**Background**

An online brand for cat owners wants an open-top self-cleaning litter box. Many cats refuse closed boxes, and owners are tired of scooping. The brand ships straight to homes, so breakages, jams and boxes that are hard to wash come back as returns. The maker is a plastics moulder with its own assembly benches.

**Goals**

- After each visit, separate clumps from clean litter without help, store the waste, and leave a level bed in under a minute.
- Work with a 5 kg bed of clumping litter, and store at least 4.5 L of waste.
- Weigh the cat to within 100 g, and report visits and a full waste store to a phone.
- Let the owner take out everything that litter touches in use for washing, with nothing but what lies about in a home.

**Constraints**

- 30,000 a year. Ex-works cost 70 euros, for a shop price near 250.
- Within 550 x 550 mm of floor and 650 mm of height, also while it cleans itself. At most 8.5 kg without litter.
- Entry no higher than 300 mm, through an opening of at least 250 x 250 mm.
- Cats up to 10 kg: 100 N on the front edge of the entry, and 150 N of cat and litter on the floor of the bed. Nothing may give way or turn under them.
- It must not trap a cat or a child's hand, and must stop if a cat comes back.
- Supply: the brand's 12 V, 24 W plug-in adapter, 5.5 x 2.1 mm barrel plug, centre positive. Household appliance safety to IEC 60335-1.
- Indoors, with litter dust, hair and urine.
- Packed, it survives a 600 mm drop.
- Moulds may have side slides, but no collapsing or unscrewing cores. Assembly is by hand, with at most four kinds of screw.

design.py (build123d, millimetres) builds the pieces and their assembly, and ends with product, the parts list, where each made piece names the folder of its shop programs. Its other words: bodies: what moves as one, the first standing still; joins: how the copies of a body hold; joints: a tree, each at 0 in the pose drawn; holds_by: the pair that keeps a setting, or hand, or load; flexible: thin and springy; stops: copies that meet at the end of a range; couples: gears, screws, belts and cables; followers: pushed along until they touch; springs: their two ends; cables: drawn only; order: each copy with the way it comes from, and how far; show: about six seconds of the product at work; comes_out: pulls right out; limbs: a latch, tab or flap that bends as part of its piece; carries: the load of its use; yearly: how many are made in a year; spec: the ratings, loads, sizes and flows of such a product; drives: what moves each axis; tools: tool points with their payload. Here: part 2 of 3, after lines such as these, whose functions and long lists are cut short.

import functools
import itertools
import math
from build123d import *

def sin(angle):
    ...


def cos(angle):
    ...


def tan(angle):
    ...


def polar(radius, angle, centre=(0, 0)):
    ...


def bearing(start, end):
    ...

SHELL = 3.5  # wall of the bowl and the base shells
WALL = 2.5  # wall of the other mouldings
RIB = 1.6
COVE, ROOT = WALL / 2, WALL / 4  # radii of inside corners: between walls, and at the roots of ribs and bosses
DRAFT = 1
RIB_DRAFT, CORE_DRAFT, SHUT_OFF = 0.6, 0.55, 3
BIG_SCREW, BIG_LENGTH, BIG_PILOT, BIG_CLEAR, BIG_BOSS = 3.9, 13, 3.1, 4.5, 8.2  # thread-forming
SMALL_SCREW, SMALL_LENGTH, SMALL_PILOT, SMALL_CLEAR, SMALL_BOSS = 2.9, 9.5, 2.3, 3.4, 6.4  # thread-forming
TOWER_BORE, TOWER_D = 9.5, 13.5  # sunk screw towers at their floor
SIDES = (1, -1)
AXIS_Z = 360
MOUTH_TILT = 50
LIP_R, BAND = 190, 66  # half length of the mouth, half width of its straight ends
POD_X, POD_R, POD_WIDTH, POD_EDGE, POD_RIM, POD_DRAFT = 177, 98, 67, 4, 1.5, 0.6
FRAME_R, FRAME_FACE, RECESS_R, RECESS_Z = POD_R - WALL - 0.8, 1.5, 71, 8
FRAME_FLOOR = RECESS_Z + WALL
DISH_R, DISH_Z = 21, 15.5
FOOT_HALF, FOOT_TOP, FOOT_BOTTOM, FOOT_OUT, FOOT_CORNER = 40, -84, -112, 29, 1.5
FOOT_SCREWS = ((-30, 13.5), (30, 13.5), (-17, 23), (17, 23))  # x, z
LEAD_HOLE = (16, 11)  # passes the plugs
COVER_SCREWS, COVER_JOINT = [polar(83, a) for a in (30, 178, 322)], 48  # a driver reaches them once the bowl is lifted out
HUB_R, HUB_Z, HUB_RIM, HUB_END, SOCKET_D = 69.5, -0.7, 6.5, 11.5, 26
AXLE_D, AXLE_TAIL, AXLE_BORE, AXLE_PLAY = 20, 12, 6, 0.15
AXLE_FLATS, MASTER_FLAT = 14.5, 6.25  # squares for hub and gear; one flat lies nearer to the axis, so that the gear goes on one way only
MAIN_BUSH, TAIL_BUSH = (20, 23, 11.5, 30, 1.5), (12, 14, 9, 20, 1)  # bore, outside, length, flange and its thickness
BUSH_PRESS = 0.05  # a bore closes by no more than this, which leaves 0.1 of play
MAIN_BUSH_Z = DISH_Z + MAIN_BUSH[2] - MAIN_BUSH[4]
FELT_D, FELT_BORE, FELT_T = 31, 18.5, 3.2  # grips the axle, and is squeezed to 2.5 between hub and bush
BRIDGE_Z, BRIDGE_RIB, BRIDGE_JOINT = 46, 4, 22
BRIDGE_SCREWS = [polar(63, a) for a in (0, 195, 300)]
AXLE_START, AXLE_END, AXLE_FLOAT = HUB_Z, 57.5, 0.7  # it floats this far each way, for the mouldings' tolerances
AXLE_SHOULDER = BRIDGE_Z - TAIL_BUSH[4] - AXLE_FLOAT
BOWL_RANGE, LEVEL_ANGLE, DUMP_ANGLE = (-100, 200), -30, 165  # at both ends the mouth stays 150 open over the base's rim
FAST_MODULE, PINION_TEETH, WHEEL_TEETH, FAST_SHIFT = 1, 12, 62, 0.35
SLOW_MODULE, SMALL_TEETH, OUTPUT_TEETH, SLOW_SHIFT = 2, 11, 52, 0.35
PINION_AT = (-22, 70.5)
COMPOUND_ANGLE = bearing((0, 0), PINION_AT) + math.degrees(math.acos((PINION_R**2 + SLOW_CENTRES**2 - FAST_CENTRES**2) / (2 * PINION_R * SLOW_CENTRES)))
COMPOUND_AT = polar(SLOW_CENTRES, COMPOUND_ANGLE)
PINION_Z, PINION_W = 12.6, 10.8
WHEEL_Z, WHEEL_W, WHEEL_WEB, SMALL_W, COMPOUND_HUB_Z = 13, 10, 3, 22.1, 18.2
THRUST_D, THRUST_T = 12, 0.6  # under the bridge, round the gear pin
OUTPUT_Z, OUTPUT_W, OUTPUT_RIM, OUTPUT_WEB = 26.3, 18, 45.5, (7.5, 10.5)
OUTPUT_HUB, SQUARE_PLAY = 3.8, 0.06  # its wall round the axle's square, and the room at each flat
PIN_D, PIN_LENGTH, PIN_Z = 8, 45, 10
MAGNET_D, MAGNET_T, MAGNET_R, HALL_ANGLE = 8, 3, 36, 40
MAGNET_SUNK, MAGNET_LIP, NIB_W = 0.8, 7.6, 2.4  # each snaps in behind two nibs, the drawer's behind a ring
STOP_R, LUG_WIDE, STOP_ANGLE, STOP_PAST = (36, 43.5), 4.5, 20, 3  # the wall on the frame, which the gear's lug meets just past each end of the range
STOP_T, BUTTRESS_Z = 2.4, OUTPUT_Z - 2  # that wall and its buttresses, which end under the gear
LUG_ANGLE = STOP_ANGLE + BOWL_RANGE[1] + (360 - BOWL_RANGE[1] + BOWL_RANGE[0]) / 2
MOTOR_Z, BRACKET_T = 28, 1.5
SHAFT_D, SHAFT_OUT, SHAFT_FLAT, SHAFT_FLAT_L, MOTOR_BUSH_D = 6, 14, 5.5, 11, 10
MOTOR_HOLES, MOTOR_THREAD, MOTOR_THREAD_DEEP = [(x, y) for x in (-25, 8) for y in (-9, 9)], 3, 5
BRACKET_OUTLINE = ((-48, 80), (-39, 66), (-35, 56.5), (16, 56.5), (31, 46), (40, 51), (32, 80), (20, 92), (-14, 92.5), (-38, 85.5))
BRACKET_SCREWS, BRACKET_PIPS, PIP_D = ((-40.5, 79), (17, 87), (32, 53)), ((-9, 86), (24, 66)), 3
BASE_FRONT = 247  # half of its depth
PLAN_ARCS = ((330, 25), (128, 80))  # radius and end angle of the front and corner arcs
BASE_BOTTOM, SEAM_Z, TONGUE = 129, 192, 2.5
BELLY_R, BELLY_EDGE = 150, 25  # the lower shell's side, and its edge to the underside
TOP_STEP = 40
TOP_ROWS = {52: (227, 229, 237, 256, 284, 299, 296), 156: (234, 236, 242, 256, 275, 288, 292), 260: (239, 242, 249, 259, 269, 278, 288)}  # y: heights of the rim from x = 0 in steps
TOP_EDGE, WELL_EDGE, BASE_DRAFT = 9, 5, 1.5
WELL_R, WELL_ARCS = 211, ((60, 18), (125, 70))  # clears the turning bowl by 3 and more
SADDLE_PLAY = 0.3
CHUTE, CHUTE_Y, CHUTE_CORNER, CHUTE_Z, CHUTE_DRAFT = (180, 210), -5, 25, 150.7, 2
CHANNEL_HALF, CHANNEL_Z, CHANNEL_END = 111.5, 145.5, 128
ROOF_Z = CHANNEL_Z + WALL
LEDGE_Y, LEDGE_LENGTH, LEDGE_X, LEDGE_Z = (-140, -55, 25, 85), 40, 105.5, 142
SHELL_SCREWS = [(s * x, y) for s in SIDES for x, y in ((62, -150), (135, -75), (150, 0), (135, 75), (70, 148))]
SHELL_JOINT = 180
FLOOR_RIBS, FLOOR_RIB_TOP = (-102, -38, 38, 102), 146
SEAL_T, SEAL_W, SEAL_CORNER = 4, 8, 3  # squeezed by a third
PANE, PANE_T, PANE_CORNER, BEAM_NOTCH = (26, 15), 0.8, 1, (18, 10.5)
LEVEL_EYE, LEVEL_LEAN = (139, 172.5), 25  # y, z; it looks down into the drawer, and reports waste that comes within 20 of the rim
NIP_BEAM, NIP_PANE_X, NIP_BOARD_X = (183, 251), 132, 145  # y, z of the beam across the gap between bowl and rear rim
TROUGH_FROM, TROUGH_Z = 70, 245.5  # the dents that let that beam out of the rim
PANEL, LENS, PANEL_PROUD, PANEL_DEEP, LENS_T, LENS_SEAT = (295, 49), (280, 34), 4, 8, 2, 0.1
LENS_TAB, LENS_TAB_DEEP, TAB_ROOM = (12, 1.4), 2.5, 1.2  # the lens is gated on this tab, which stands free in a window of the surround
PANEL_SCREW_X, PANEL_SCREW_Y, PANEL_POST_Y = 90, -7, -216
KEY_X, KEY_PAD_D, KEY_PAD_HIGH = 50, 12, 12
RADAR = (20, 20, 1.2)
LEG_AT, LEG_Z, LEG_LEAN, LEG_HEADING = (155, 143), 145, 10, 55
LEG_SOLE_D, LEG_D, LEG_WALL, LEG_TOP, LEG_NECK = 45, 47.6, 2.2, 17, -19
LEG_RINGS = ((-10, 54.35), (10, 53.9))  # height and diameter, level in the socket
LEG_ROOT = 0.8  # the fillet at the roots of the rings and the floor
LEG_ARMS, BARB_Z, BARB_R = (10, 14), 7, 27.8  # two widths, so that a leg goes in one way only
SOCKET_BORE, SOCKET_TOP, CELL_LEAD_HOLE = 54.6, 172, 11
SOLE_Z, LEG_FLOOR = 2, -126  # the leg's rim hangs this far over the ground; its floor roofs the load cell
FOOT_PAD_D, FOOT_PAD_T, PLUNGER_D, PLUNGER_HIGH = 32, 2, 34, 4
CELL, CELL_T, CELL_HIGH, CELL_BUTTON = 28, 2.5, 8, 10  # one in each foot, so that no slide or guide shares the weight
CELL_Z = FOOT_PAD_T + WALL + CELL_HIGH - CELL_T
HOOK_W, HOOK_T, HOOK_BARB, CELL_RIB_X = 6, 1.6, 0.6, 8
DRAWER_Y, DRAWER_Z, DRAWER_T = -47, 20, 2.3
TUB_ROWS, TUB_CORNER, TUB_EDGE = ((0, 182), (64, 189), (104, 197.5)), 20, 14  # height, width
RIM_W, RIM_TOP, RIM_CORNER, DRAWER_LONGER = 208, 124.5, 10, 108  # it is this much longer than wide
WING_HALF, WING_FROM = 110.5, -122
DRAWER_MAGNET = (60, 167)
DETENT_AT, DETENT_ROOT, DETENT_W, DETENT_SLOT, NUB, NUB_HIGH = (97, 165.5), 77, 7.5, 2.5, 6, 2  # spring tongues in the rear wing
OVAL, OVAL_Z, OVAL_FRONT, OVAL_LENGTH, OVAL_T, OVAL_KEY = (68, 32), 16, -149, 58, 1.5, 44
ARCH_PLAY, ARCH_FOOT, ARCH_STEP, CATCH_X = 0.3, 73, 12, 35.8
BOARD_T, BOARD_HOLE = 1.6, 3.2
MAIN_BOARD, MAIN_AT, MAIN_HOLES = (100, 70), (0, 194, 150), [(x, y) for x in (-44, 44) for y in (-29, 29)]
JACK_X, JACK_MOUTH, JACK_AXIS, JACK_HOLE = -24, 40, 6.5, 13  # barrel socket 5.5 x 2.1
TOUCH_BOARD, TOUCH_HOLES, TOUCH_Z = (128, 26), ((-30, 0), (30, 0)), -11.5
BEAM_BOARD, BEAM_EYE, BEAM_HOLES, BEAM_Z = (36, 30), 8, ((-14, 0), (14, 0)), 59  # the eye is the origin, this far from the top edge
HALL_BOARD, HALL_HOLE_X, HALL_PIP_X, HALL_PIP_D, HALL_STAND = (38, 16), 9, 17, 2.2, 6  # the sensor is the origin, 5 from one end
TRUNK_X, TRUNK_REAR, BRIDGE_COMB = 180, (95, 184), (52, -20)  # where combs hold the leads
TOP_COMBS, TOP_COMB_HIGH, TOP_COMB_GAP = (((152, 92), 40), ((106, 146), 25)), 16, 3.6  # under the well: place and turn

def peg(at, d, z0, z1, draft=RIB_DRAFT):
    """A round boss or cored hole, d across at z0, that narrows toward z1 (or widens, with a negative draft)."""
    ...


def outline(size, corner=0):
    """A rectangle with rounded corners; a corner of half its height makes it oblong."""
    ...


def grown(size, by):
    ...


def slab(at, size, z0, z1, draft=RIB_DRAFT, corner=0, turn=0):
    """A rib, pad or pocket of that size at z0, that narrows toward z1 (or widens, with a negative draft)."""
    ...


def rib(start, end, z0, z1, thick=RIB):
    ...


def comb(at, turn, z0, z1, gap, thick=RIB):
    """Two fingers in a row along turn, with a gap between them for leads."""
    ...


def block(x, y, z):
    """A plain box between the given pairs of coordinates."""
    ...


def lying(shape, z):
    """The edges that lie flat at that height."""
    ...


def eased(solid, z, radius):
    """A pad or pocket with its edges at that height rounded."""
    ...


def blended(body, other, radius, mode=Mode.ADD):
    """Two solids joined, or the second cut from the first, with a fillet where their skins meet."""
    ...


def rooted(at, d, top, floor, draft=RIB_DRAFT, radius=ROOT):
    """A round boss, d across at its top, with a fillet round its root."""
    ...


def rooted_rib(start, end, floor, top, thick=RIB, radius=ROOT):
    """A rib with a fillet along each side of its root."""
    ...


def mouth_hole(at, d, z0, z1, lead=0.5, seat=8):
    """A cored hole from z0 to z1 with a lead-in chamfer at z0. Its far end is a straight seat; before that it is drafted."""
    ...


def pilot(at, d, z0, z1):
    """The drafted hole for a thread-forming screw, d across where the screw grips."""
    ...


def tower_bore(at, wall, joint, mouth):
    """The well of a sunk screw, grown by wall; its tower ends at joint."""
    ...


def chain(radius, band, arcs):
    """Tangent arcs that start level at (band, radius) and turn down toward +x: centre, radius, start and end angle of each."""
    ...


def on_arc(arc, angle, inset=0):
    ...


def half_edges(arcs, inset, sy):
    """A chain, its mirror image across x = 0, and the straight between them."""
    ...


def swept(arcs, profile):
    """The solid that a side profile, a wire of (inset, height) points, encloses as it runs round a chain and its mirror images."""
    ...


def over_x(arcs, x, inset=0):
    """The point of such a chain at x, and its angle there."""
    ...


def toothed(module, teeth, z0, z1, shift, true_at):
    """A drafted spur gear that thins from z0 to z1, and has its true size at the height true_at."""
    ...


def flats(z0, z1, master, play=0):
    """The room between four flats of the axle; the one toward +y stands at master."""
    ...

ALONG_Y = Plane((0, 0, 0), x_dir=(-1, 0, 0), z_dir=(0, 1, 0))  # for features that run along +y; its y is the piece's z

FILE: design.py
def axle_flats():
    return ((0, HUB_END - 1 - AXLE_START), (OUTPUT_Z - AXLE_START, AXLE_SHOULDER - AXLE_START))


def make_dust_washer():
    with BuildPart() as washer:
        Cylinder(FELT_D / 2, FELT_T, align=(Align.CENTER, Align.CENTER, Align.MIN))
        Hole(FELT_BORE / 2)
    return washer.part


# ---- Pods
UP_FOOT = Plane((0, 0, 0), x_dir=(-1, 0, 0), z_dir=(0, 1, 0))  # the foot's holes run up, along the frame's y
FOOT_MIDDLE = (RECESS_Z + FOOT_OUT) / 2


def frame_recess(wall):
    """The hub's recess, with a drain at the bottom, the dish round the axle, and the bores of the cover's screws."""
    drain = slab((0, -80), (2 * (FOOT_HALF - WALL + wall), 160), RECESS_Z + wall, -1, -DRAFT)
    recess = peg((0, 0), 2 * (RECESS_R + wall), RECESS_Z + wall, -1, -DRAFT)
    return [eased(recess, RECESS_Z + wall, COVE + wall).fuse(eased(drain, RECESS_Z + wall, COVE + wall)),
            eased(peg((0, 0), 2 * (DISH_R + wall), DISH_Z + wall, -1, -DRAFT), DISH_Z + wall, COVE + wall),
            *(tower_bore(at, wall, COVER_JOINT, -1) for at in COVER_SCREWS)]


def foot_room(wall=WALL):
    roof = FOOT_TOP - wall - 0.3
    return UP_FOOT * eased(slab((0, FOOT_MIDDLE - 0.1), grown((2 * FOOT_HALF - 0.6, FOOT_OUT - RECESS_Z - 0.2), -wall), FOOT_BOTTOM, roof, corner=FOOT_CORNER), roof, COVE)


def lead_hole():
    return UP_FOOT * slab((0, FOOT_MIDDLE), LEAD_HOLE, FOOT_TOP - 6, FOOT_TOP + 1, 0, corner=4)


def hard_stop():
    """A wall with a flange at each end, which stands in the output gear's rim. A buttress ties each flange to the dish."""
    half = (360 - BOWL_RANGE[1] + BOWL_RANGE[0] - LUG_WIDE) / 2 - STOP_PAST - 2
    ends, top = [STOP_ANGLE + s * half for s in SIDES], OUTPUT_Z + OUTPUT_WEB[0] - AXLE_FLOAT - 0.6
    flanges = [rooted_rib(polar(STOP_R[0], a), polar(STOP_R[1], a), FRAME_FLOOR, top, 3.2) for a in ends]
    buttresses = [rooted_rib(polar(DISH_R + 1, a), polar(STOP_R[0] + 1, a), FRAME_FLOOR, BUTTRESS_Z, STOP_T) for a in ends]
    return [*flanges, *buttresses, rooted_rib(*(polar(STOP_R[1] - 2, a) for a in ends), FRAME_FLOOR, top - 0.3, STOP_T)]


def pod_foot():
    """The foot as a solid. A fillet joins it to the recess's floor; a chamfer leads it into its pocket, and clears the fillet there."""
    with BuildPart() as foot:
        add(slab((0, (FOOT_TOP + FOOT_BOTTOM - 2) / 2), (2 * FOOT_HALF - 0.2, FOOT_TOP - FOOT_BOTTOM + 2), RECESS_Z, FOOT_OUT))
        add(block((-50, 50), (FOOT_BOTTOM - 5, FOOT_BOTTOM), (0, 40)), mode=Mode.SUBTRACT)
        chamfer(foot.faces().sort_by(Axis.Y)[0].edges(), 1)
        add(block((WALL - FOOT_HALF + COVE, FOOT_HALF - WALL - COVE), (FOOT_TOP - 1, FOOT_TOP + WALL), (RECESS_Z, FRAME_FLOOR)))
        fillet(lying(foot, FRAME_FLOOR).sort_by(Axis.Y)[0], COVE)
    return foot.part


def make_pod_frame():
    groove = FRAME_FACE + WALL
    with BuildPart() as frame:
        add(peg((0, 0), 2 * FRAME_R, 0, FRAME_FLOOR, POD_DRAFT))
        add(eased(peg((0, 0), 2 * (FRAME_R - WALL), 0, FRAME_FACE, DRAFT), FRAME_FACE, COVE), mode=Mode.SUBTRACT)
        recess, dish, *_ = frame_recess(WALL)
        add(eased(peg((0, 0), 2 * (FRAME_R - WALL), FRAME_FLOOR, groove, DRAFT) - recess, groove, COVE), mode=Mode.SUBTRACT)
        add(dish & block((-50, 50), (-50, 50), (RECESS_Z, 60)))
        fillet(lying(frame, FRAME_FLOOR).sort_by_distance((0, 0, 0))[0], COVE)
        add(rooted((0, 0), MAIN_BUSH[3] - 1, MAIN_BUSH_Z, DISH_Z + WALL, DRAFT, COVE))
        add([rooted(at, TOWER_D, COVER_JOINT, groove, DRAFT, COVE) for at in COVER_SCREWS])
        add([rib(polar(RECESS_R - 1, a), polar(FRAME_R - 1, a), FRAME_FACE + 1, FRAME_FLOOR - 0.5) for a in (0, 55, 80, 105, 130, 155, 205, 230)])
        add(pod_foot())
        add([rib(polar(DISH_R + 1, a), polar(RECESS_R - 2, a), FRAME_FLOOR, WHEEL_Z - 1) for a in (20, 55, 85, 120, 170, 220, 335)])
        add([rooted_rib((s * 7, -DISH_R - 0.5), (s * 22, FOOT_TOP - 1), FRAME_FLOOR, BRIDGE_JOINT, 2) for s in SIDES])
        add(hard_stop())
        add([rooted(at, BIG_BOSS, BRIDGE_JOINT, FRAME_FLOOR) for at in BRIDGE_SCREWS])
        bracket = MOTOR_Z - BRACKET_T
        add([peg(at, SMALL_BOSS, bracket, FRAME_FACE + 1, -RIB_DRAFT) if math.hypot(*at) > RECESS_R else rooted(at, SMALL_BOSS, bracket, FRAME_FLOOR) for at in BRACKET_SCREWS])
        add([rib(at, polar(FRAME_R - 1, bearing((0, 0), at)), FRAME_FACE + 1, FRAME_FLOOR - 0.5, 4) for at in BRACKET_SCREWS if math.hypot(*at) > RECESS_R])  # join these bosses to the rim
        add([rooted(at, PIP_D, MOTOR_Z, groove) for at in BRACKET_PIPS])
        add([peg(COMPOUND_AT, PIN_D + 5, COMPOUND_HUB_Z - 0.2, RECESS_Z, -DRAFT), peg(PINION_AT, 5, PINION_Z - 0.4, FRAME_FACE + 1, -DRAFT)])  # the second keeps the pinion on its shaft
        add(frame_recess(0), mode=Mode.SUBTRACT)
        add(foot_room().cut(*(UP_FOOT * peg((-x, z), BIG_BOSS, FOOT_BOTTOM, FOOT_TOP, -RIB_DRAFT) for x, z in FOOT_SCREWS)), mode=Mode.SUBTRACT)
        add([lead_hole(), *(UP_FOOT * pilot((-x, z), BIG_PILOT, FOOT_BOTTOM, FOOT_TOP - WALL - 0.3) for x, z in FOOT_SCREWS)], mode=Mode.SUBTRACT)
        add([mouth_hole((0, 0), MAIN_BUSH[1] - BUSH_PRESS, DISH_Z, MAIN_BUSH_Z), mouth_hole(COMPOUND_AT, PIN_D - 0.05, COMPOUND_HUB_Z - 0.2, PIN_Z)], mode=Mode.SUBTRACT)
        add([*(pilot(at, BIG_PILOT, BRIDGE_JOINT, FRAME_FLOOR - 0.5) for at in BRIDGE_SCREWS), *(peg(at, BIG_CLEAR, COVER_JOINT, COVER_JOINT - WALL, 0) for at in COVER_SCREWS),
             *(pilot(at, SMALL_PILOT, bracket, FRAME_FACE + WALL + 1 if math.hypot(*at) > RECESS_R else FRAME_FLOOR) for at in BRACKET_SCREWS)], mode=Mode.SUBTRACT)
    return frame.part


def foot_notch():
    return slab((0, -POD_R), (2 * FOOT_HALF + 0.6, 40), FOOT_OUT + 0.3, -1, -SHUT_OFF)


def cover_body(inset):
    with BuildPart() as body:
        add(peg((0, 0), 2 * (POD_R - inset), 0, POD_WIDTH - inset, POD_DRAFT))
        fillet(body.edges().filter_by(GeomType.CIRCLE).sort_by(Axis.Z)[-1], POD_EDGE - inset)
    return body.part


def make_pod_cover():
    with BuildPart() as cover:
        add(cover_body(0))
        fillet(cover.faces().filter_by(Plane.XY).sort_by(Axis.Z)[0].edges(), POD_RIM)
        add(cover_body(WALL), mode=Mode.SUBTRACT)
        add([peg(at, BIG_BOSS, COVER_JOINT, POD_WIDTH - 1, -RIB_DRAFT) for at in COVER_SCREWS])
        add([rib(polar(3, a, at), polar(POD_R - 2, a), POD_WIDTH - 1.5, COVER_JOINT + 3, 1.4) for at in COVER_SCREWS for a in [bearing((0, 0), at)]])
        add([foot_notch(), *(pilot(at, BIG_PILOT, COVER_JOINT, POD_WIDTH - WALL) for at in COVER_SCREWS)], mode=Mode.SUBTRACT)
    return cover.part


HALL_IN_POD = Location((*polar(MAGNET_R, HALL_ANGLE), BRIDGE_Z + WALL + HALL_STAND), (0, 0, HALL_ANGLE))


def hall_seat(depth):
    """Boss and locating pip for a Hall board, in the board's own coordinates; the pilot hole comes second."""
    return ([peg((HALL_HOLE_X, 0), SMALL_BOSS, 0, -depth, -RIB_DRAFT), peg((HALL_PIP_X, 0), 4, 0, -depth, -RIB_DRAFT), peg((HALL_PIP_X, 0), HALL_PIP_D - 0.2, -1, BOARD_T, DRAFT)],
            pilot((HALL_HOLE_X, 0), SMALL_PILOT, 0, -HALL_STAND - WALL - 0.1))


def sector(radii, angle, wide, z0, z1):
    with BuildPart() as piece:
        with BuildSketch(Plane.XY.offset(z0)):
            Polygon(*[polar(r, angle + s * wide / 2) for r, s in ((radii[0], -1), (radii[1], -1), (radii[1], 1), (radii[0], 1))], align=None)
        extrude(amount=z1 - z0, taper=RIB_DRAFT)
    return piece.part


def bridge_leg(at, wall):
    return peg(at, TOWER_BORE - 0.5 + 2 * wall, BRIDGE_JOINT + WALL - wall, BRIDGE_Z + WALL, -DRAFT)


def make_bridge():
    """Carries the axle's outer bush, the gear pin's end and the pod's boards. Built where it stands in the pod."""
    top, tail = BRIDGE_Z + WALL, BRIDGE_Z + TAIL_BUSH[2] - TAIL_BUSH[4]
    corners = [polar(80, -3), polar(66, HALL_ANGLE), polar(81, COMPOUND_ANGLE + 1), polar(78, 198), polar(78, 298)]
    with BuildPart() as bridge:
        with BuildSketch(Plane.XY.offset(BRIDGE_Z)) as plate:
            Polygon(*corners, align=None)
            fillet(plate.vertices(), 10)
        extrude(amount=WALL + BRIDGE_RIB, taper=DRAFT)
        with BuildSketch(Plane.XY.offset(top + BRIDGE_RIB)):
            add(offset(plate.sketch_local, -2, mode=Mode.PRIVATE))
        extrude(amount=-BRIDGE_RIB, taper=DRAFT, mode=Mode.SUBTRACT)
        add([peg((0, 0), TAIL_BUSH[3] - 0.6, tail, top, -DRAFT), peg(COMPOUND_AT, PIN_D + 5, PIN_Z + PIN_LENGTH + 2.2, top, -DRAFT)])
        add([rib(polar(9, a), polar(r, a), top, top + BRIDGE_RIB - 0.3) for a, r in ((-14, 64), (90, 46.5), (COMPOUND_ANGLE, 58), (205, 66), (250, 48.5), (289, 63))])
        add([*(peg(at, SMALL_BOSS, BEAM_Z, top, -RIB_DRAFT) for at in BEAM_HOLES), *comb(BRIDGE_COMB, -25, top, BEAM_Z, 4)])
        seat, hole = hall_seat(HALL_STAND)
        add([HALL_IN_POD * part for part in seat])
        add([peg(at, TOWER_D - 0.7, BRIDGE_JOINT - 2, BRIDGE_Z + 1, -DRAFT) for at in BRIDGE_SCREWS])
        add(peg(COMPOUND_AT, THRUST_D, BRIDGE_Z - THRUST_T, BRIDGE_Z, -15))
        add([*(bridge_leg(at, 0) for at in BRIDGE_SCREWS), *(peg(at, BIG_BOSS + 0.1, BRIDGE_JOINT, BRIDGE_JOINT - 2, -5) for at in BRIDGE_SCREWS)], mode=Mode.SUBTRACT)
        add([peg(at, BIG_CLEAR, BRIDGE_JOINT, BRIDGE_JOINT + WALL, 0) for at in BRIDGE_SCREWS], mode=Mode.SUBTRACT)
        add([mouth_hole((0, 0), TAIL_BUSH[1] - BUSH_PRESS, BRIDGE_Z, tail), mouth_hole(COMPOUND_AT, PIN_D + 0.1, BRIDGE_Z - THRUST_T, PIN_Z + PIN_LENGTH + 0.2)], mode=Mode.SUBTRACT)
        add([HALL_IN_POD * hole, *(pilot(at, SMALL_PILOT, BEAM_Z, top) for at in BEAM_HOLES)], mode=Mode.SUBTRACT)
    return bridge.part


# One magnet for each place at which the bowl stops. Their uneven steps tell them apart, so either pole may face out.
MAGNET_STOPS = (BOWL_RANGE[0], LEVEL_ANGLE, 0, DUMP_ANGLE, BOWL_RANGE[1])
MAGNETS = [polar(MAGNET_R, HALL_ANGLE + a) for a in MAGNET_STOPS]
NIB_PLACES = [Location((*at, 0), (0, 0, bearing((0, 0), at) + 90 * s)) for at in MAGNETS for s in SIDES]


def nib_windows():
    return [place * slab((MAGNET_LIP / 2 + 0.45, 0), (1.3, NIB_W), OUTPUT_W - MAGNET_SUNK, -1, -SHUT_OFF) for place in NIB_PLACES]


def gear_socket():
    """The hole for the axle's square: straight from end to end, with a lead-in on the hub's side."""
    with BuildPart() as socket:
        add(flats(0, OUTPUT_W, MASTER_FLAT, SQUARE_PLAY))
        add(Solid.make_loft([flats(z, z + 1, MASTER_FLAT, SQUARE_PLAY + more).faces().sort_by(Axis.Z)[0].outer_wire() for z, more in ((0, 0.5), (0.5, 0))], ruled=True))
        add(peg((0, 0), AXLE_D + 0.1, 0, OUTPUT_W, 0), mode=Mode.INTERSECT)
    return Rot(0, 0, MOUTH_TILT) * socket.part


def make_output_gear():
    (low, high), seat = OUTPUT_WEB, OUTPUT_W - MAGNET_SUNK - MAGNET_T
    with BuildPart() as gear:
        add(toothed(SLOW_MODULE, OUTPUT_TEETH, OUTPUT_W, 0, -SLOW_SHIFT, OUTPUT_W / 2))
        middle = polar((MASTER_FLAT - AXLE_FLATS / 2) / 2, MOUTH_TILT + 90)
        for end, web in ((0, low), (OUTPUT_W, high)):
            hub = slab(middle, grown((AXLE_FLATS, AXLE_FLATS / 2 + MASTER_FLAT), OUTPUT_HUB), end, web, -CORE_DRAFT, 5, MOUTH_TILT)
            add(eased(peg((0, 0), 2 * OUTPUT_RIM, end, web, DRAFT) - hub, web, ROOT), mode=Mode.SUBTRACT)
        add([rib(polar(AXLE_D / 2 - 1, a), polar(OUTPUT_RIM + 1, a), high, OUTPUT_W - 0.5, 2) for a in (85, 125, 165, 270, 335)])
        add([rib(polar(AXLE_D / 2 - 1, a), polar(STOP_R[0] - 3, a), low, 1, 2) for a in range(5, 360, 45)])
        add([slab(at, (MAGNET_D + 5, MAGNET_D + 3.6), OUTPUT_W, high, -DRAFT, MAGNET_D / 2 + 1.8, bearing((0, 0), at) + 90) for at in MAGNETS])
        fillet(lying(gear, high).filter_by(lambda edge: min(edge.distance_to((*at, high)) for at in MAGNETS) < MAGNET_D), ROOT)
        add(sector((STOP_R[0], OUTPUT_RIM + 1), LUG_ANGLE, LUG_WIDE, low, 0.2))
        add([*(mouth_hole(at, MAGNET_D + 0.04, OUTPUT_W, seat, 0.2) for at in MAGNETS), *(peg(at, MAGNET_D - 3, seat, high, DRAFT) for at in MAGNETS)], mode=Mode.SUBTRACT)
        for place in NIB_PLACES:
            with BuildSketch(Plane(place * Plane.XZ.location)):
                tip, under = MAGNET_LIP / 2 - 0.05, OUTPUT_W - MAGNET_SUNK
                Polygon((tip, under), (tip + 1, under), (tip + 1, OUTPUT_W), (tip + 0.55, OUTPUT_W), (tip, under + 0.25), align=None)
            extrude(amount=NIB_W / 2 - 0.1, both=True)
        add([gear_socket(), *nib_windows()], mode=Mode.SUBTRACT)
    return gear.part


def make_compound_gear():
    """z = 0 is the step between its two gears."""
    step = WHEEL_Z + WHEEL_W
    hub = COMPOUND_HUB_Z - step
    with BuildPart() as gear:
        add([toothed(FAST_MODULE, WHEEL_TEETH, 0, -WHEEL_W, -FAST_SHIFT, -WHEEL_W / 2), toothed(SLOW_MODULE, SMALL_TEETH, 0, SMALL_W, SLOW_SHIFT, OUTPUT_Z + OUTPUT_W / 2 - step)])
        fillet(gear.faces().filter_by(Plane.XY).sort_by(Axis.Z)[1].inner_wires()[0].edges(), 0.3 * SLOW_MODULE)
        add(peg((0, 0), FAST_MODULE * (WHEEL_TEETH - 9), -WHEEL_W, -WHEEL_WEB, DRAFT), mode=Mode.SUBTRACT)
        add(peg((0, 0), PIN_D + 5, hub, -WHEEL_WEB, -DRAFT))
        fillet(lying(gear, -WHEEL_WEB), WHEEL_WEB / 2)
        add([mouth_hole((0, 0), PIN_D + 0.15, end, (hub + SMALL_W) / 2, 0.3, 4) for end in (hub, SMALL_W)], mode=Mode.SUBTRACT)
    return gear.part


def make_pinion():
    """Sits on the motor's flat, close to the gearbox's bush, and runs in no other bearing."""
    shaft_end = MOTOR_Z - SHAFT_OUT - PINION_Z
    with BuildPart() as pinion:
        add(toothed(FAST_MODULE, PINION_TEETH, 0, PINION_W, FAST_SHIFT, WHEEL_Z + WHEEL_W / 2 - PINION_Z))
        add(mouth_hole((0, 0), SHAFT_D + 0.1, PINION_W, shaft_end - 0.2, 0.4, SHAFT_FLAT_L) - block((SHAFT_D / 2 - SHAFT_FLAT - 0.04, -SHAFT_D), (-SHAFT_D, SHAFT_D), (-1, PINION_W + 1)), mode=Mode.SUBTRACT)
        add(peg((0, 0), 3, shaft_end, 0, 0), mode=Mode.SUBTRACT)
    return pinion.part


def bracket_holes():
    """The first is a pilot for the gearbox's boss."""
    x, y = PINION_AT
    return [(PINION_AT, MOTOR_BUSH_D + 0.05), *(((x - a, y + b), SMALL_CLEAR) for a, b in MOTOR_HOLES), *((at, SMALL_CLEAR) for at in BRACKET_SCREWS), *((at, PIP_D + 0.15) for at in BRACKET_PIPS)]


BRACKET_CORNER = 3


def make_motor_bracket():
    with BuildPart() as bracket:
        with BuildSketch() as plate:
            Polygon(*BRACKET_OUTLINE, align=None)
            fillet(plate.vertices(), BRACKET_CORNER)
            for at, d in bracket_holes():
                with Locations(at):
                    Circle(d / 2, mode=Mode.SUBTRACT)
        extrude(amount=BRACKET_T)
    return bracket.part


# ---- Base
PLAN = chain(BASE_FRONT, 0, (*PLAN_ARCS, (None, 90)))
WELL = chain(WELL_R, BAND, WELL_ARCS)

PANEL_PLACE = Plane((0, -BASE_FRONT, SEAM_Z), x_dir=(1, 0, 0), z_dir=(0, -1, 0)).location
MAIN_PLACE = Pos(*MAIN_AT)
DRAWER_HALL = Pos(DRAWER_MAGNET[0], DRAWER_Y + DRAWER_MAGNET[1], ROOF_Z + HALL_STAND) * Rot(0, 0, 180)
POD_PLACES = [Plane((s * POD_X, 0, AXIS_Z), x_dir=(0, s, 0), z_dir=(s, 0, 0)).location for s in SIDES]
SOCKET_PLACES = [Location((sx * LEG_AT[0], sy * LEG_AT[1], 0), (0, 0, bearing((0, 0), (sx * cos(LEG_HEADING), sy * sin(LEG_HEADING))))) for sx in SIDES for sy in (-1, 1)]
POCKET_Z = AXIS_Z + FOOT_BOTTOM
POD_SCREWS = [(s * (POD_X + z), x) for s in SIDES for x, z in FOOT_SCREWS]
LEG_TILT = Rot(0, -LEG_LEAN, 0)  # the foot stands out toward +x
LEG_PLACES = [place * Pos(0, 0, LEG_Z) * LEG_TILT for place in SOCKET_PLACES]
LEVEL_PLACE = Pos(0, *LEVEL_EYE) * Rot(90 + LEVEL_LEAN, 0, 0)
NIP_PLACES = [Plane((s * NIP_BOARD_X, *NIP_BEAM), x_dir=(0, -s, 0), z_dir=(-s, 0, 0)).location for s in SIDES]
BEAM_MIDDLE = (0, BEAM_EYE - BEAM_BOARD[1] / 2)


def plan_prism(inset, z0, z1, draft=0):
    return swept(PLAN, Wire([Edge.make_line((inset, z0), (inset + (z1 - z0) * tan(draft), z1))]))


@functools.cache
def lower_body(wall):
    """The lower shell as a solid, that far inside its skin, up to the top of its tongue."""
    centre = polar(BELLY_R, BASE_DRAFT, (0, SEAM_Z))
    turn = math.degrees(math.asin((centre[1] - BASE_BOTTOM - BELLY_EDGE) / (BELLY_R - BELLY_EDGE)))
    corner = polar(BELLY_EDGE - BELLY_R, turn, centre)
    arc = lambda at, r, a, b: Edge.make_three_point_arc(*(polar(wall - r, angle, at) for angle in (a, (a + b) / 2, b)))
    return swept(PLAN, Wire([arc(corner, BELLY_EDGE, 90, turn), arc(centre, BELLY_R, turn, BASE_DRAFT - math.degrees((TONGUE + bool(wall)) / BELLY_R))]))


def under_rim(wall):
    """All that lies under the saddle-shaped top of the base, that far down."""
    def section(y):
        heights = TOP_ROWS[abs(y)]
        points = [Vector(k * TOP_STEP, y, heights[abs(k)] - 1.06 * wall) for k in range(1 - len(heights), len(heights))]
        feet = [Vector(p.X, y, BASE_BOTTOM) for p in (points[-1], points[0])]
        return Wire([Edge.make_spline(points, parameters=list(range(len(points)))), *(Edge.make_line(a, b) for a, b in zip([points[-1], *feet], [*feet, points[0]]))])

    return Solid.make_loft([section(y) for y in sorted(s * y for y in TOP_ROWS for s in SIDES)])


def well(wall):
    """The room that the bowl turns in, grown by wall."""
    end, angle = on_arc(WELL[-1], WELL[-1][3], -wall), WELL[-1][3]
    side = end[0] + end[1] / tan(angle) - 5
    right = [end, (side, 5 * tan(angle)), (side, 0)]
    lines = [((-side, 0), (side, 0))] + [((s * a[0], a[1]), (s * b[0], b[1])) for s in SIDES for a, b in zip(right, right[1:])]
    profile = Face(Wire([*half_edges(WELL, -wall, 1), *(Edge.make_line(*ends) for ends in lines)]))
    return Pos(0, 0, AXIS_Z) * Rot(90, 0, 0) * Solid.revolve(profile, 360, Axis.X)


def troughs(wall):
    size = (NIP_PANE_X - TROUGH_FROM, PANE[0] + 1)
    return [slab((s * (NIP_PANE_X + TROUGH_FROM) / 2, NIP_BEAM[0]), grown(size, wall), TROUGH_Z - wall, TROUGH_Z + 40, -SHUT_OFF, 0.5 + wall) for s in SIDES]


def foot_pockets(wall):
    size, floor = grown((FOOT_OUT - RECESS_Z, 2 * FOOT_HALF), 0.2 + wall), POCKET_Z - wall
    return [eased(slab((s * (POD_X + FOOT_MIDDLE), 0), size, floor, POCKET_Z + 40, -DRAFT, wall and wall + 1.5), floor, COVE + wall) for s in SIDES]


@functools.cache
def upper_body(wall):
    """The upper shell as a solid, that far inside its skin, with well, saddles, foot pockets, troughs and chute; a room runs on below the seam."""
    low = SEAM_Z - 2 * bool(wall)
    with BuildPart() as body:
        add(plan_prism(wall + (low - SEAM_Z) * tan(BASE_DRAFT), low, AXIS_Z, BASE_DRAFT))
        add(under_rim(wall), mode=Mode.INTERSECT)
        rim = lambda: body.faces().filter_by(GeomType.BSPLINE).sort_by(SortBy.AREA)[-1]
        fillet(rim().edges(), TOP_EDGE - wall)
        add(plan_prism(25 - wall, CHUTE_Z - wall, SEAM_Z + 1))
        add(well(wall), mode=Mode.SUBTRACT)
        fillet(rim().inner_wires()[0].edges(), WELL_EDGE - wall)
        saddles = Pos(0, 0, AXIS_Z) * Rot(90, 0, 0) * (Plane.YZ * peg((0, 0), 2 * (POD_R + SADDLE_PLAY + wall), -260, 260, 0))
        chute = slab((0, CHUTE_Y), grown(CHUTE, wall), CHUTE_Z - 5, CHUTE_Z + 70, -CHUTE_DRAFT, CHUTE_CORNER + wall)
        for hollow, radius in ((saddles, SHELL / 2), (foot_pockets(wall), COVE), (chute, SHELL / 2)):
            add(hollow, mode=Mode.SUBTRACT)
            if wall == SHELL:  # the room's edges are the shell's inside corners
                fillet(body.edges(Select.NEW), radius)
        add(troughs(wall), mode=Mode.SUBTRACT)
    return body.part


def channel(wall):
    roof = CHANNEL_Z + wall
    return eased(slab((0, CHANNEL_END - 200), grown((2 * CHANNEL_HALF, 400), wall), roof, BASE_BOTTOM - 5, -BASE_DRAFT, corner=3 + wall), roof, COVE + wall / 2)


def panel_window():
    return PANEL_PLACE * slab((0, 0), grown(PANEL, 0.2), 30, -50, 0, corner=PANEL[1] / 2 + 0.2)


def socket_bores(wall):
    """Upright bores, each under a cap that leans with its leg and takes the leg's rim; a dent in it clears the mark of the leg's gate."""
    bore = peg((0, 0), SOCKET_BORE + 2 * wall + 0.3, BASE_BOTTOM - 9, SOCKET_TOP + wall)
    leg, cap = Pos(0, 0, LEG_Z) * LEG_TILT, LEG_TOP + wall
    with BuildPart() as socket:
        add(bore & leg * block((-60, 60), (-60, 60), (-60, cap)))
        fillet(socket.faces().filter_by(GeomType.PLANE).sort_by(Axis.Z)[-1].edges(), COVE + wall / 2)
        add(bore & leg * slab((LEG_D / 2 + 3, 0), grown((15.5, 11.5), wall), cap - 3, cap + 0.8, 30))
    return [place * socket.part for place in SOCKET_PLACES]


def tower_bores(wall):
    return [tower_bore(at, wall, SHELL_JOINT, BASE_BOTTOM - 2) for at in SHELL_SCREWS]


def cap_holes():
    return [place * peg((0, 0), CELL_LEAD_HOLE, LEG_Z + LEG_TOP - 2, SOCKET_TOP, -SHUT_OFF) & leg * block((-9, 9), (-9, 9), (LEG_TOP, LEG_TOP + 20)) for place, leg in zip(SOCKET_PLACES, LEG_PLACES)]


def barb_slots():
    return [place * slab((-BARB_Z * tan(LEG_LEAN), s * (BARB_R + 1)), (wide + 1.4, 8), LEG_Z + BARB_Z - 0.15, SOCKET_TOP, -3) for place in SOCKET_PLACES for s, wide in zip(SIDES, LEG_ARMS)]


def ledge_windows():
    return [slab((s * (LEDGE_X + CHANNEL_HALF + 0.2) / 2, y), (CHANNEL_HALF + 0.2 - LEDGE_X, LEDGE_LENGTH), LEDGE_Z, ROOF_Z + 1, -3) for s in SIDES for y in LEDGE_Y]


def jack_hole():
    return ALONG_Y * peg((-JACK_X, MAIN_AT[2] + BOARD_T + JACK_AXIS), JACK_HOLE, BASE_FRONT - 14, BASE_FRONT + 2, -DRAFT)


def make_lower_shell():
    floor = BASE_BOTTOM + SHELL
    posts = [(MAIN_AT[0] + x, MAIN_AT[1] + y) for x, y in MAIN_HOLES]
    with BuildPart() as room:
        add(lower_body(SHELL))
        for hollow in (channel(WALL), socket_bores(WALL), tower_bores(WALL)):
            add(hollow, mode=Mode.SUBTRACT)
            fillet(room.edges(Select.NEW), COVE)
        add([rib((s * (CHANNEL_HALF + 1), y), (s * 225, y), floor - 1, FLOOR_RIB_TOP, 2) for s in SIDES for y in FLOOR_RIBS], mode=Mode.SUBTRACT)
        add([rib((s * TRUNK_REAR[0], CHANNEL_END + 1), (s * TRUNK_REAR[0], 240), floor - 1, FLOOR_RIB_TOP, 2) for s in SIDES], mode=Mode.SUBTRACT)
        combs = [((s * x, y), turn, gap) for s in SIDES for x, y, turn, gap in ((TRUNK_X, FLOOR_RIBS[1], 0, 4), (TRUNK_X, FLOOR_RIBS[2], 0, 4), (*TRUNK_REAR, 90, 6))]
        add([finger for at, turn, gap in combs for finger in comb(at, turn, FLOOR_RIB_TOP, FLOOR_RIB_TOP + 15, gap, 1.3)], mode=Mode.SUBTRACT)
        add([peg(at, SMALL_BOSS, MAIN_AT[2], floor - 1, -RIB_DRAFT) for at in posts], mode=Mode.SUBTRACT)
    with BuildPart() as shell:
        add(lower_body(0))
        add(room.part, mode=Mode.SUBTRACT)
        add(block((-250, 250), (-270, 270), (SEAM_Z, SEAM_Z + 9)) - plan_prism(SHELL / 2 + 0.1, SEAM_Z - 1, SEAM_Z + 10), mode=Mode.SUBTRACT)
        add([channel(0), panel_window(), jack_hole(), *socket_bores(0), *tower_bores(0)], mode=Mode.SUBTRACT)
        add(slab((0, CHUTE_Y), CHUTE, ROOF_Z + 1, CHANNEL_Z - 1, 0, CHUTE_CORNER), mode=Mode.SUBTRACT)
        # drawer ledges, each under a window
        add([block((s * LEDGE_X, s * (CHANNEL_HALF + 1)), (y - LEDGE_LENGTH / 2, y + LEDGE_LENGTH / 2), (LEDGE_Z - WALL, LEDGE_Z)) for s in SIDES for y in LEDGE_Y])
        add([*ledge_windows(), *barb_slots(), *cap_holes()], mode=Mode.SUBTRACT)
        add([slab((s * DETENT_AT[0], DRAWER_Y + DETENT_AT[1]), (NUB + 3, NUB - 1.8), CHANNEL_Z - 0.1, ROOF_Z - 1.1) for s in SIDES], mode=Mode.SUBTRACT)  # for the drawer's detents
        # posts for the panel's screws, open at the top
        for x in (-PANEL_SCREW_X, PANEL_SCREW_X):
            add([slab((x, PANEL_POST_Y + WALL / 2), (16, WALL), SEAM_Z + PANEL_SCREW_Y, ROOF_Z - 1, -RIB_DRAFT), slab((x, PANEL_POST_Y + WALL / 2), (16, WALL), SEAM_Z + PANEL_SCREW_Y, SEAM_Z - 1)])
            add([slab((x + s * 6.5, PANEL_POST_Y + 7), (RIB, 12), SEAM_Z - 12, ROOF_Z - 1, -RIB_DRAFT) for s in SIDES])
            add([ALONG_Y * peg((-x, SEAM_Z + PANEL_SCREW_Y), BIG_CLEAR, PANEL_POST_Y - 1, PANEL_POST_Y + 4, 0), slab((x, PANEL_POST_Y), (BIG_CLEAR, 8), SEAM_Z + PANEL_SCREW_Y, SEAM_Z, -DRAFT)], mode=Mode.SUBTRACT)
        # a cradle for the level board, and a screen between its lamp and its receiver
        (y, z), edge = LEVEL_EYE, BEAM_BOARD[0] / 2
        ramps = [slab((s * (edge - 1.6), y + 5), (RIB, 16), z, floor - 1, -RIB_DRAFT).fuse(slab((s * (edge + 1.5), y + 4), (8, RIB), z - 6, floor - 1, -RIB_DRAFT)) for s in SIDES]
        add([ramp - LEVEL_PLACE * slab(BEAM_MIDDLE, grown(BEAM_BOARD, 0.15), BOARD_T, -40, -2) for ramp in ramps])
        add(slab((0, CHANNEL_END - 6), (1.2, 16), z + 2, ROOF_Z - 1, -RIB_DRAFT))
        seat, hole = hall_seat(HALL_STAND)
        add([DRAWER_HALL * part for part in seat])
        add([DRAWER_HALL * hole, *(pilot(at, SMALL_PILOT, MAIN_AT[2], floor + 2) for at in posts), *(peg(at, BIG_CLEAR, SHELL_JOINT, SHELL_JOINT - WALL, 0) for at in SHELL_SCREWS)], mode=Mode.SUBTRACT)
    return shell.part


def well_z(at, wall=0):
    return AXIS_Z - math.sqrt(over_x(WELL, abs(at[0]), -wall)[0][1] ** 2 - at[1] ** 2)


def beam_notches():
    """The level sensor's notch in the chute's rear wall, and the nip beam's in the end of each trough."""
    wide, high = BEAM_NOTCH
    ends = [slab((s * (NIP_PANE_X + 3), NIP_BEAM[0]), (8, wide), TROUGH_Z + high, TROUGH_Z - SHELL - 1, -SHUT_OFF) for s in SIDES]
    floors = [slab((s * (NIP_PANE_X - 10), NIP_BEAM[0]), (20, 2 * wide), TROUGH_Z, TROUGH_Z - 10, SHUT_OFF) for s in SIDES]
    return [slab((0, CHUTE_Y + CHUTE[1] / 2), (wide, 14), CHUTE_Z + high, CHUTE_Z - 1, -SHUT_OFF), *(end.cut(*floors, *troughs(0)) for end in ends)]


def top_comb_z(at):
    """The height at which the leads pass a comb under the well."""
    return well_z(at, SHELL) - TOP_COMB_HIGH / 2 - 3


def make_upper_shell():
    with BuildPart() as room:
        add(upper_body(SHELL))
        add([peg(at, BIG_BOSS, SHELL_JOINT, well_z(at) + 8, -RIB_DRAFT) for at in SHELL_SCREWS], mode=Mode.SUBTRACT)
        keepers = [slab((s * 13, LEVEL_EYE[0] - 1), (RIB, 11), LEVEL_EYE[1] - 2, well_z((0, LEVEL_EYE[0] + 10)), -RIB_DRAFT) for s in SIDES]  # keep the level board in its cradle
        add([keeper - LEVEL_PLACE * slab(BEAM_MIDDLE, grown(BEAM_BOARD, 0.3), -0.2, 40, -2) for keeper in keepers], mode=Mode.SUBTRACT)
        y, top = NIP_BEAM[0], NIP_BEAM[1] + BEAM_EYE
        for x in (NIP_BOARD_X - BOARD_T / 2, BOARD_T / 2 - NIP_BOARD_X):  # grooves for the nip beam's boards
            groove = slab((x, y), (BOARD_T + 0.1, BEAM_BOARD[0] + 0.3), top, top - BEAM_BOARD[1], -RIB_DRAFT)
            add([slab((x, y + s * (BEAM_BOARD[0] / 2 + 0.1)), (5.2, 3.2), top - 18, top + 10, -RIB_DRAFT) - groove for s in SIDES], mode=Mode.SUBTRACT)
        add([finger for s in SIDES for (x, y), turn in TOP_COMBS for z in [top_comb_z((x, y))] for finger in comb((s * x, y), s * turn, z + 26, z - TOP_COMB_HIGH / 2, TOP_COMB_GAP)], mode=Mode.SUBTRACT)
    with BuildPart() as shell:
        add(upper_body(0))
        add(room.part, mode=Mode.SUBTRACT)
        add([plan_prism(SHELL / 2 - 0.1, SEAM_Z - 1, SEAM_Z + TONGUE + 0.3) - plan_prism(10, SEAM_Z - 2, SEAM_Z + 5), panel_window(), *beam_notches()], mode=Mode.SUBTRACT)
        add([pilot(at, BIG_PILOT, SHELL_JOINT, well_z(at, SHELL) - 0.5) for at in SHELL_SCREWS], mode=Mode.SUBTRACT)
        add([peg(at, BIG_CLEAR, POCKET_Z + 1, POCKET_Z - SHELL - 1, 0) for at in POD_SCREWS], mode=Mode.SUBTRACT)
        add([slab((s * (POD_X + FOOT_MIDDLE), 0), LEAD_HOLE, POCKET_Z + 1, POCKET_Z - SHELL - 1, 0, 4, 90) for s in SIDES], mode=Mode.SUBTRACT)
    return shell.part


def seal_outline():
    """A ring under the chute's wall, with a strip along each side that shuts the windows over the drawer's ledges."""
    side, rear = CHANNEL_HALF + WALL, CHUTE[1] / 2 + SEAL_W + 1
    front, inner = LEDGE_Y[0] - LEDGE_LENGTH / 2 - SEAL_W / 2 - CHUTE_Y, LEDGE_X - SEAL_W
    right = [(inner, -rear), (inner, front), (side, front), (side, rear)]
    return [*right, *[(-x, y) for x, y in right[::-1]]]


def make_chute_seal():
    """Closed-cell foam; it keeps the drawer's air and dust out of the base."""
    with BuildPart() as seal:
        with BuildSketch() as sheet:
            Polygon(*seal_outline(), align=None)
            fillet(sheet.vertices(), SEAL_CORNER)
            RectangleRounded(*CHUTE, CHUTE_CORNER, mode=Mode.SUBTRACT)
        extrude(amount=SEAL_T)
    return seal.part


def make_chute_pane():
    """Clear film that shuts a beam's notch; its lower edge stands on the chute's seal or on a trough's floor."""
    with BuildPart() as pane:
        with BuildSketch():
            RectangleRounded(*PANE, PANE_CORNER)
        extrude(amount=PANE_T)
    return pane.part


# ---- Panel
def behind_face(depth):
    """All that lies more than depth behind the panel's curved face."""
    radius = PLAN_ARCS[0][0]
    return Pos(0, 0, -radius) * (ALONG_Y * Rot(0, 0, -90) * peg((0, 0), 2 * (radius + PANEL_PROUD - depth), -80, 80, 0))


def oblong(size, z0, z1, draft):
    return slab((0, 0), size, z0, z1, draft, size[1] / 2)


def panel_room(wall):
    room = oblong(grown(PANEL, -wall), -50, 10, RIB_DRAFT) & behind_face(LENS_T + LENS_SEAT + wall * 0.9)
    return room.fillet(COVE, room.faces().filter_by(lambda f: f.normal_at().Z > 0.9).sort_by(SortBy.AREA)[-1].edges())


def lens_tab(gap):
    """The tab behind the middle of the lens's lower edge, grown by gap."""
    back = PANEL_PROUD - LENS_T
    return slab((0, (LENS_TAB[1] - LENS[1]) / 2), grown(LENS_TAB, gap), back + 0.2, back - LENS_TAB_DEEP - gap, -SHUT_OFF if gap else DRAFT)


def tab_window():
    return lens_tab(TAB_ROOM) & behind_face(LENS_T + LENS_SEAT)


def make_panel_surround():
    post = -BASE_FRONT - PANEL_POST_Y
    with BuildPart() as panel:
        add(oblong(PANEL, -45, 10, RIB_DRAFT) & behind_face(0))
        fillet(panel.faces().sort_by(SortBy.AREA).filter_by(lambda f: f.normal_at().Z > 0.9)[-1].edges(), 4.5)
        add([behind_face(PANEL_PROUD + PANEL_DEEP), panel_room(WALL), oblong(grown(LENS, 0.15), -45, 10, 0) - behind_face(LENS_T + LENS_SEAT), tab_window()], mode=Mode.SUBTRACT)
        add([peg((s * PANEL_SCREW_X, PANEL_SCREW_Y), BIG_BOSS, post, 0, -RIB_DRAFT) & behind_face(LENS_T + 1) for s in SIDES])
        add([peg(at, SMALL_BOSS, TOUCH_Z + BOARD_T, 4, -RIB_DRAFT) & behind_face(LENS_T + 1) for at in TOUCH_HOLES])
        add([*(pilot((s * PANEL_SCREW_X, PANEL_SCREW_Y), BIG_PILOT, post, post + 17) for s in SIDES), *(pilot(at, SMALL_PILOT, TOUCH_Z + BOARD_T, -1) for at in TOUCH_HOLES)], mode=Mode.SUBTRACT)
        add([slab((0, 0), grown(RADAR, 2), 5, -5, 0, 2), *(peg((s * KEY_X, 0), KEY_PAD_D + 6, 5, -9, 0) for s in SIDES)], mode=Mode.SUBTRACT)  # the radar and the keys reach the lens
    return panel.part


def make_panel_lens():
    """Smoked, so that only the keys' lamps show through it."""
    with BuildPart() as lens:
        add(oblong(LENS, -45, 10, 0) & behind_face(0))
        add(behind_face(LENS_T), mode=Mode.SUBTRACT)
        add(lens_tab(0))
    return lens.part


def make_key_pad():
    """Conductive foam from a key's electrode to the lens; the key's lamp shines through its middle. Drawn as the lens squeezes it, by a third."""
    with BuildPart() as pad:
        add(peg((0, 0), KEY_PAD_D, 0, KEY_PAD_HIGH, 0))
        add(peg((0, 0), 5, 0, KEY_PAD_HIGH, 0), mode=Mode.SUBTRACT)
        add(Pos(-KEY_X, 0, -TOUCH_Z - BOARD_T) * behind_face(LENS_T - 0.3), mode=Mode.INTERSECT)
    return pad.part


def make_radar_module():
    with BuildPart() as radar:
        add(block((-6.35, 6.35), (-RADAR[1] / 2 + 0.5, -RADAR[1] / 2 + 3), (0, 2.5)))  # five-pin header
        add(slab((0, 0), RADAR[:2], 2.5, 2.5 + RADAR[2], 0, 1))
        add([slab(at, size, 3, 2.5 + RADAR[2] + high, 0) for at, size, high in (((0, -1), (4, 4), 0.9), ((-6, 5), (4.5, 3.5), 0.1), ((6, 5), (4.5, 3.5), 0.1))])  # chip and antennas
    return radar.part


# ---- Legs
LEG_SOLE = SOLE_Z - LEG_Z
FOOT_X = (LEG_Z - CELL_Z) * tan(LEG_LEAN)
CELL_IN_LEG = LEG_TILT.inverse() * Pos(FOOT_X, 0, CELL_Z - LEG_Z)  # it lies level
LEG_BORE = LEG_D - 2 * LEG_WALL + 2 * (LEG_TOP - LEG_NECK) * tan(CORE_DRAFT)  # at its mouth


def leg_bore(wall):
    floor = LEG_FLOOR + wall
    return peg((0, 0), LEG_BORE + 2 * (LEG_WALL - wall), LEG_TOP, LEG_NECK + 2, CORE_DRAFT).fuse(eased(peg((0, 0), LEG_D - 2 * wall + 4 * tan(CORE_DRAFT), LEG_NECK + 2, floor, 0.65), floor, LEG_ROOT))


def over_cell(z):
    """All that lies more than z above the underside of the cell's frame."""
    return CELL_IN_LEG * block((-40, 40), (-40, 40), (z, 40))


def hook_windows():
    low = CELL_IN_LEG.position.Z - 1
    return [slab((0, s * (CELL / 2 - 1.1)), (HOOK_W + 1, 2.5), low, LEG_FLOOR + LEG_WALL + 1, -SHUT_OFF) & over_cell(-0.1) for s in SIDES]


def cell_seat():
    """Six ribs that bear on the cell's frame and locate it, and two hooks that keep it in."""
    inner, wall, low = CELL / 2 - 2.4, LEG_SOLE_D / 2 - 1.2, CELL_IN_LEG.position.Z
    spans = [((s * inner, 0), (s * wall, 0)) for s in SIDES] + [((x, s * inner), (x, s * math.sqrt(wall**2 - x**2))) for x in (-CELL_RIB_X, CELL_RIB_X) for s in SIDES]
    room = CELL_IN_LEG * slab((0, 0), grown((CELL, CELL), 0.15), CELL_T, -10, -LEG_LEAN - DRAFT)
    ribs = [(rib(*span, LEG_FLOOR + 0.5, low - 8, 1.8) & over_cell(-1)) - room for span in spans]
    arms = [slab((0, s * (CELL / 2 + 0.2 + HOOK_T / 2)), (HOOK_W, HOOK_T), low - 2, LEG_FLOOR + 0.5, -SHUT_OFF - 0.5) for s in SIDES]
    barbs = [CELL_IN_LEG * slab((0, s * (CELL / 2 - HOOK_BARB + 1.1)), (HOOK_W - 0.6, 2.2), -0.1, -1.9, 25) for s in SIDES]
    return [*ribs, *arms, *barbs]


def make_leg():
    level, taper = LEG_TILT.inverse(), math.degrees(math.atan((LEG_D - LEG_SOLE_D) / 2 / (LEG_NECK - LEG_SOLE)))
    with BuildPart() as leg:
        add(peg((0, 0), LEG_D, LEG_NECK, -160, taper) & level * block((-60, 90), (-60, 60), (LEG_SOLE, 60)))
        fillet(leg.faces().sort_by(Axis.Z)[0].edges(), 1.5)
        neck = peg((0, 0), LEG_D, LEG_NECK, LEG_TOP, 0)
        add(neck)
        faces = [Plane((0, 0, 0), x_dir=(-s, 0, 0), z_dir=(0, s, 0)) for s in SIDES]
        windows = [face * slab((0, 3.5), (wide + 3.4, 19), 18, 32, -2) for face, wide in zip(faces, LEG_ARMS)]
        for z, d in LEG_RINGS:
            guide = level * peg((0, 0), 2 * d - 74, z - 2.4, z - 1, -math.degrees(math.atan((74 - d) / 2 / 1.4))).fuse(peg((0, 0), d, z - 1, z + 1, 0), peg((0, 0), d, z + 1, z + 2.4, math.degrees(math.atan((74 - d) / 2 / 1.4))))
            guide = blended(neck, guide, LEG_ROOT)
            add(guide.cut(*(w.moved(Pos(0, 0, 5)) for w in windows)) if z > 0 else guide)
        add([w - face * slab((0, 1.2), (wide + 0.5, 20.4), 17, 33, 2) for w, face, wide in zip(windows, faces, LEG_ARMS)], mode=Mode.SUBTRACT)  # frees the two snap arms
        barb = level * peg((0, 0), 2 * BARB_R, BARB_Z, BARB_Z + 0.6, 0).fuse(peg((0, 0), 2 * BARB_R, BARB_Z + 0.6, BARB_Z + 3.4, 22))  # its ledge is square, for the leg is wired and stays in
        add([barb & face * slab((0, 8), (wide - 0.1, 14), 18, 32, 2) for face, wide in zip(faces, LEG_ARMS)])
        add([leg_bore(LEG_WALL), eased(peg((0, 0), LEG_SOLE_D - 2 * LEG_WALL - 0.5, LEG_FLOOR, -160, -CORE_DRAFT), LEG_FLOOR, LEG_ROOT)], mode=Mode.SUBTRACT)
        add(cell_seat())
        add([*hook_windows(), peg((0, 0), CELL_LEAD_HOLE, LEG_FLOOR, LEG_FLOOR + LEG_WALL, -DRAFT)], mode=Mode.SUBTRACT)
    return leg.part


def make_leg_plunger():
    """The foot. It bears on the load cell's button and touches nothing else, so all the weight passes through the cell."""
    with BuildPart() as plunger:
        add(peg((0, 0), PLUNGER_D, 0, PLUNGER_HIGH, DRAFT))
        add(peg((0, 0), PLUNGER_D - 2 * RIB, PLUNGER_HIGH, WALL, DRAFT), mode=Mode.SUBTRACT)
        add([peg((0, 0), CELL_BUTTON + 2 * RIB, PLUNGER_HIGH, WALL, -DRAFT), *(rib(polar(CELL_BUTTON / 2 + 1, a), polar(PLUNGER_D / 2 - 1, a), WALL, PLUNGER_HIGH - 0.3) for a in range(0, 360, 45))])
        add(mouth_hole((0, 0), CELL_BUTTON + 0.1, PLUNGER_HIGH, WALL, 0.3), mode=Mode.SUBTRACT)
    return plunger.part


def make_foot_pad():
    with BuildPart() as pad:
        Cylinder(FOOT_PAD_D / 2, FOOT_PAD_T, align=(Align.CENTER, Align.CENTER, Align.MIN))
    return pad.part


def make_load_cell():
    """A half-bridge cell: a steel frame, a tongue with the gauge, and a button underneath."""
    with BuildPart() as cell:
        with BuildSketch():
            RectangleRounded(CELL, CELL, 4)
            RectangleRounded(CELL - 7, CELL - 7, 2, mode=Mode.SUBTRACT)
            with Locations((0, 3)):
                Rectangle(8, CELL - 11)
            with Locations((0, -5)):
                Rectangle(CELL - 11, 6)
        extrude(amount=CELL_T)
        add([slab((0, -1), (16, 14), 0, -3.5, 10, 3), peg((0, 0), CELL_BUTTON, -3, CELL_T - CELL_HIGH, 0)])
    return cell.part


# ---- Drawer
def tub_size(width):
    return (width, width + DRAWER_LONGER)


ARCH_END = OVAL_FRONT + OVAL_LENGTH + 1.5
BEAD_Y, BEAD_LENGTH = OVAL_FRONT + 28, 20
BEAD_X, BEAD_Z = CATCH_X - 0.75, ARCH_STEP - 3
OVAL_PLACE = Plane((0, OVAL_FRONT, OVAL_Z), x_dir=(1, 0, 0), z_dir=(0, -1, 0)).location


def arch(wall):
    """The recess for the oval case, open to the front and below."""
    r, centre, foot = OVAL[1] / 2 + ARCH_PLAY + wall, (OVAL[0] - OVAL[1]) / 2, ARCH_FOOT / 2 + wall
    with BuildPart() as recess:
        with BuildSketch(Plane.XZ.offset(-ARCH_END - 5)):
            with BuildLine():
                Polyline((0, -5), (foot + 0.4, -5), (foot, ARCH_STEP + wall), (centre + r + 0.1, ARCH_STEP + wall), (centre + r, OVAL_Z))
                RadiusArc((centre + r, OVAL_Z), (centre, OVAL_Z + r), -r)
                Line((centre, OVAL_Z + r), (0, OVAL_Z + r))
                mirror(about=Plane.YZ)
            make_face()
        extrude(amount=90)
        add(slab((0, ARCH_END + wall - 60), (120, 120), 40, -6, -BASE_DRAFT), mode=Mode.INTERSECT)
    return recess.part


@functools.cache
def drawer_body(wall):
    with BuildPart() as body:
        rows = [(z + wall * (k != 1), width - 2 * wall + wall * 0.15 * (k != 1)) for k, (z, width) in enumerate(TUB_ROWS)]
        add(Solid.make_loft([Pos(0, 0, z) * outline(tub_size(width), TUB_CORNER - wall) for z, width in rows], ruled=True))
        fillet(body.faces().sort_by(Axis.Z)[0].edges(), TUB_EDGE - wall)
        add(slab((0, 0), grown(tub_size(RIM_W), -wall), RIM_TOP + bool(wall), TUB_ROWS[-1][0] + wall, DRAFT, RIM_CORNER - wall))
        add(arch(wall), mode=Mode.SUBTRACT)
    return body.part


def bead_windows():
    return [slab((s * (BEAD_X + 2.5), BEAD_Y), (5, BEAD_LENGTH), BEAD_Z, OVAL_Z + 20, -3) for s in SIDES]


def magnet_pocket(at, top):
    """A seat under the face at top, with a retaining ring that strips from the mould."""
    seat, ring = MAGNET_D / 2, MAGNET_LIP / 2
    section = [(0, 0), (seat + 0.15, 0), (ring, 0.4), (ring, 0.6), (seat, MAGNET_SUNK + 0.1), (seat, MAGNET_SUNK + MAGNET_T), (0, MAGNET_SUNK + MAGNET_T)]
    return Pos(*at, top) * Solid.revolve(Face(Wire.make_polygon([(r, 0, -z) for r, z in section])), 360, Axis.Z)


def tongue(side, gap):
    """The room of a detent's tongue, that far past its three free edges."""
    x, y = DETENT_AT
    return block((side * DETENT_ROOT, side * (x + NUB / 2 + 0.5 + gap)), (y - DETENT_W / 2 - gap, y + DETENT_W / 2 + gap), (RIM_TOP - WALL - 1, RIM_TOP + NUB_HIGH + 1))


def make_drawer():
    under = RIM_TOP - WALL
    with BuildPart() as drawer:
        add(drawer_body(0))
        with BuildSketch(Plane.XY.offset(under)) as wings:  # ride on the base's ledges; the rear one stops the drawer
            with Locations((0, (WING_FROM + CHANNEL_END - DRAWER_Y) / 2)):
                RectangleRounded(2 * WING_HALF, CHANNEL_END - DRAWER_Y - WING_FROM, 6)
        extrude(amount=WALL)
        add(peg(DRAWER_MAGNET, MAGNET_D + 4, under, RIM_TOP - MAGNET_SUNK - MAGNET_T - DRAWER_T, DRAFT))
        add([drawer_body(DRAWER_T), magnet_pocket(DRAWER_MAGNET, RIM_TOP)], mode=Mode.SUBTRACT)
        for s in SIDES:  # detents: each nub clicks into the channel's roof
            add(tongue(s, DETENT_SLOT) - tongue(s, 0), mode=Mode.SUBTRACT)
            with BuildSketch(Plane.YZ.offset(s * DETENT_AT[0])):
                with Locations((DETENT_AT[1], RIM_TOP)):
                    Trapezoid(NUB, NUB_HIGH, 45, align=(Align.CENTER, Align.MIN))
            extrude(amount=NUB / 2, both=True)
        for s in SIDES:  # beads under the oval case, each under a window
            with BuildSketch(Plane.XZ.offset(-BEAD_Y)):
                Polygon(*[(s * x, z) for x, z in ((BEAD_X, BEAD_Z), (BEAD_X, BEAD_Z - 0.6), (BEAD_X + 1.2, BEAD_Z - 2.5), (ARCH_FOOT / 2 + 1, BEAD_Z - 2.5), (ARCH_FOOT / 2 + 1, BEAD_Z))][::s], align=None)
            extrude(amount=BEAD_LENGTH / 2, both=True)
        add(bead_windows(), mode=Mode.SUBTRACT)
        add([slab((0, OVAL_FRONT + y), (24, 2.2), OVAL_Z + 10, OVAL_Z + 25, 0) for y in (OVAL_KEY + 0.8, OVAL_LENGTH - 6, OVAL_LENGTH - 1)], mode=Mode.SUBTRACT)  # for the case's key, and two vents
    return drawer.part
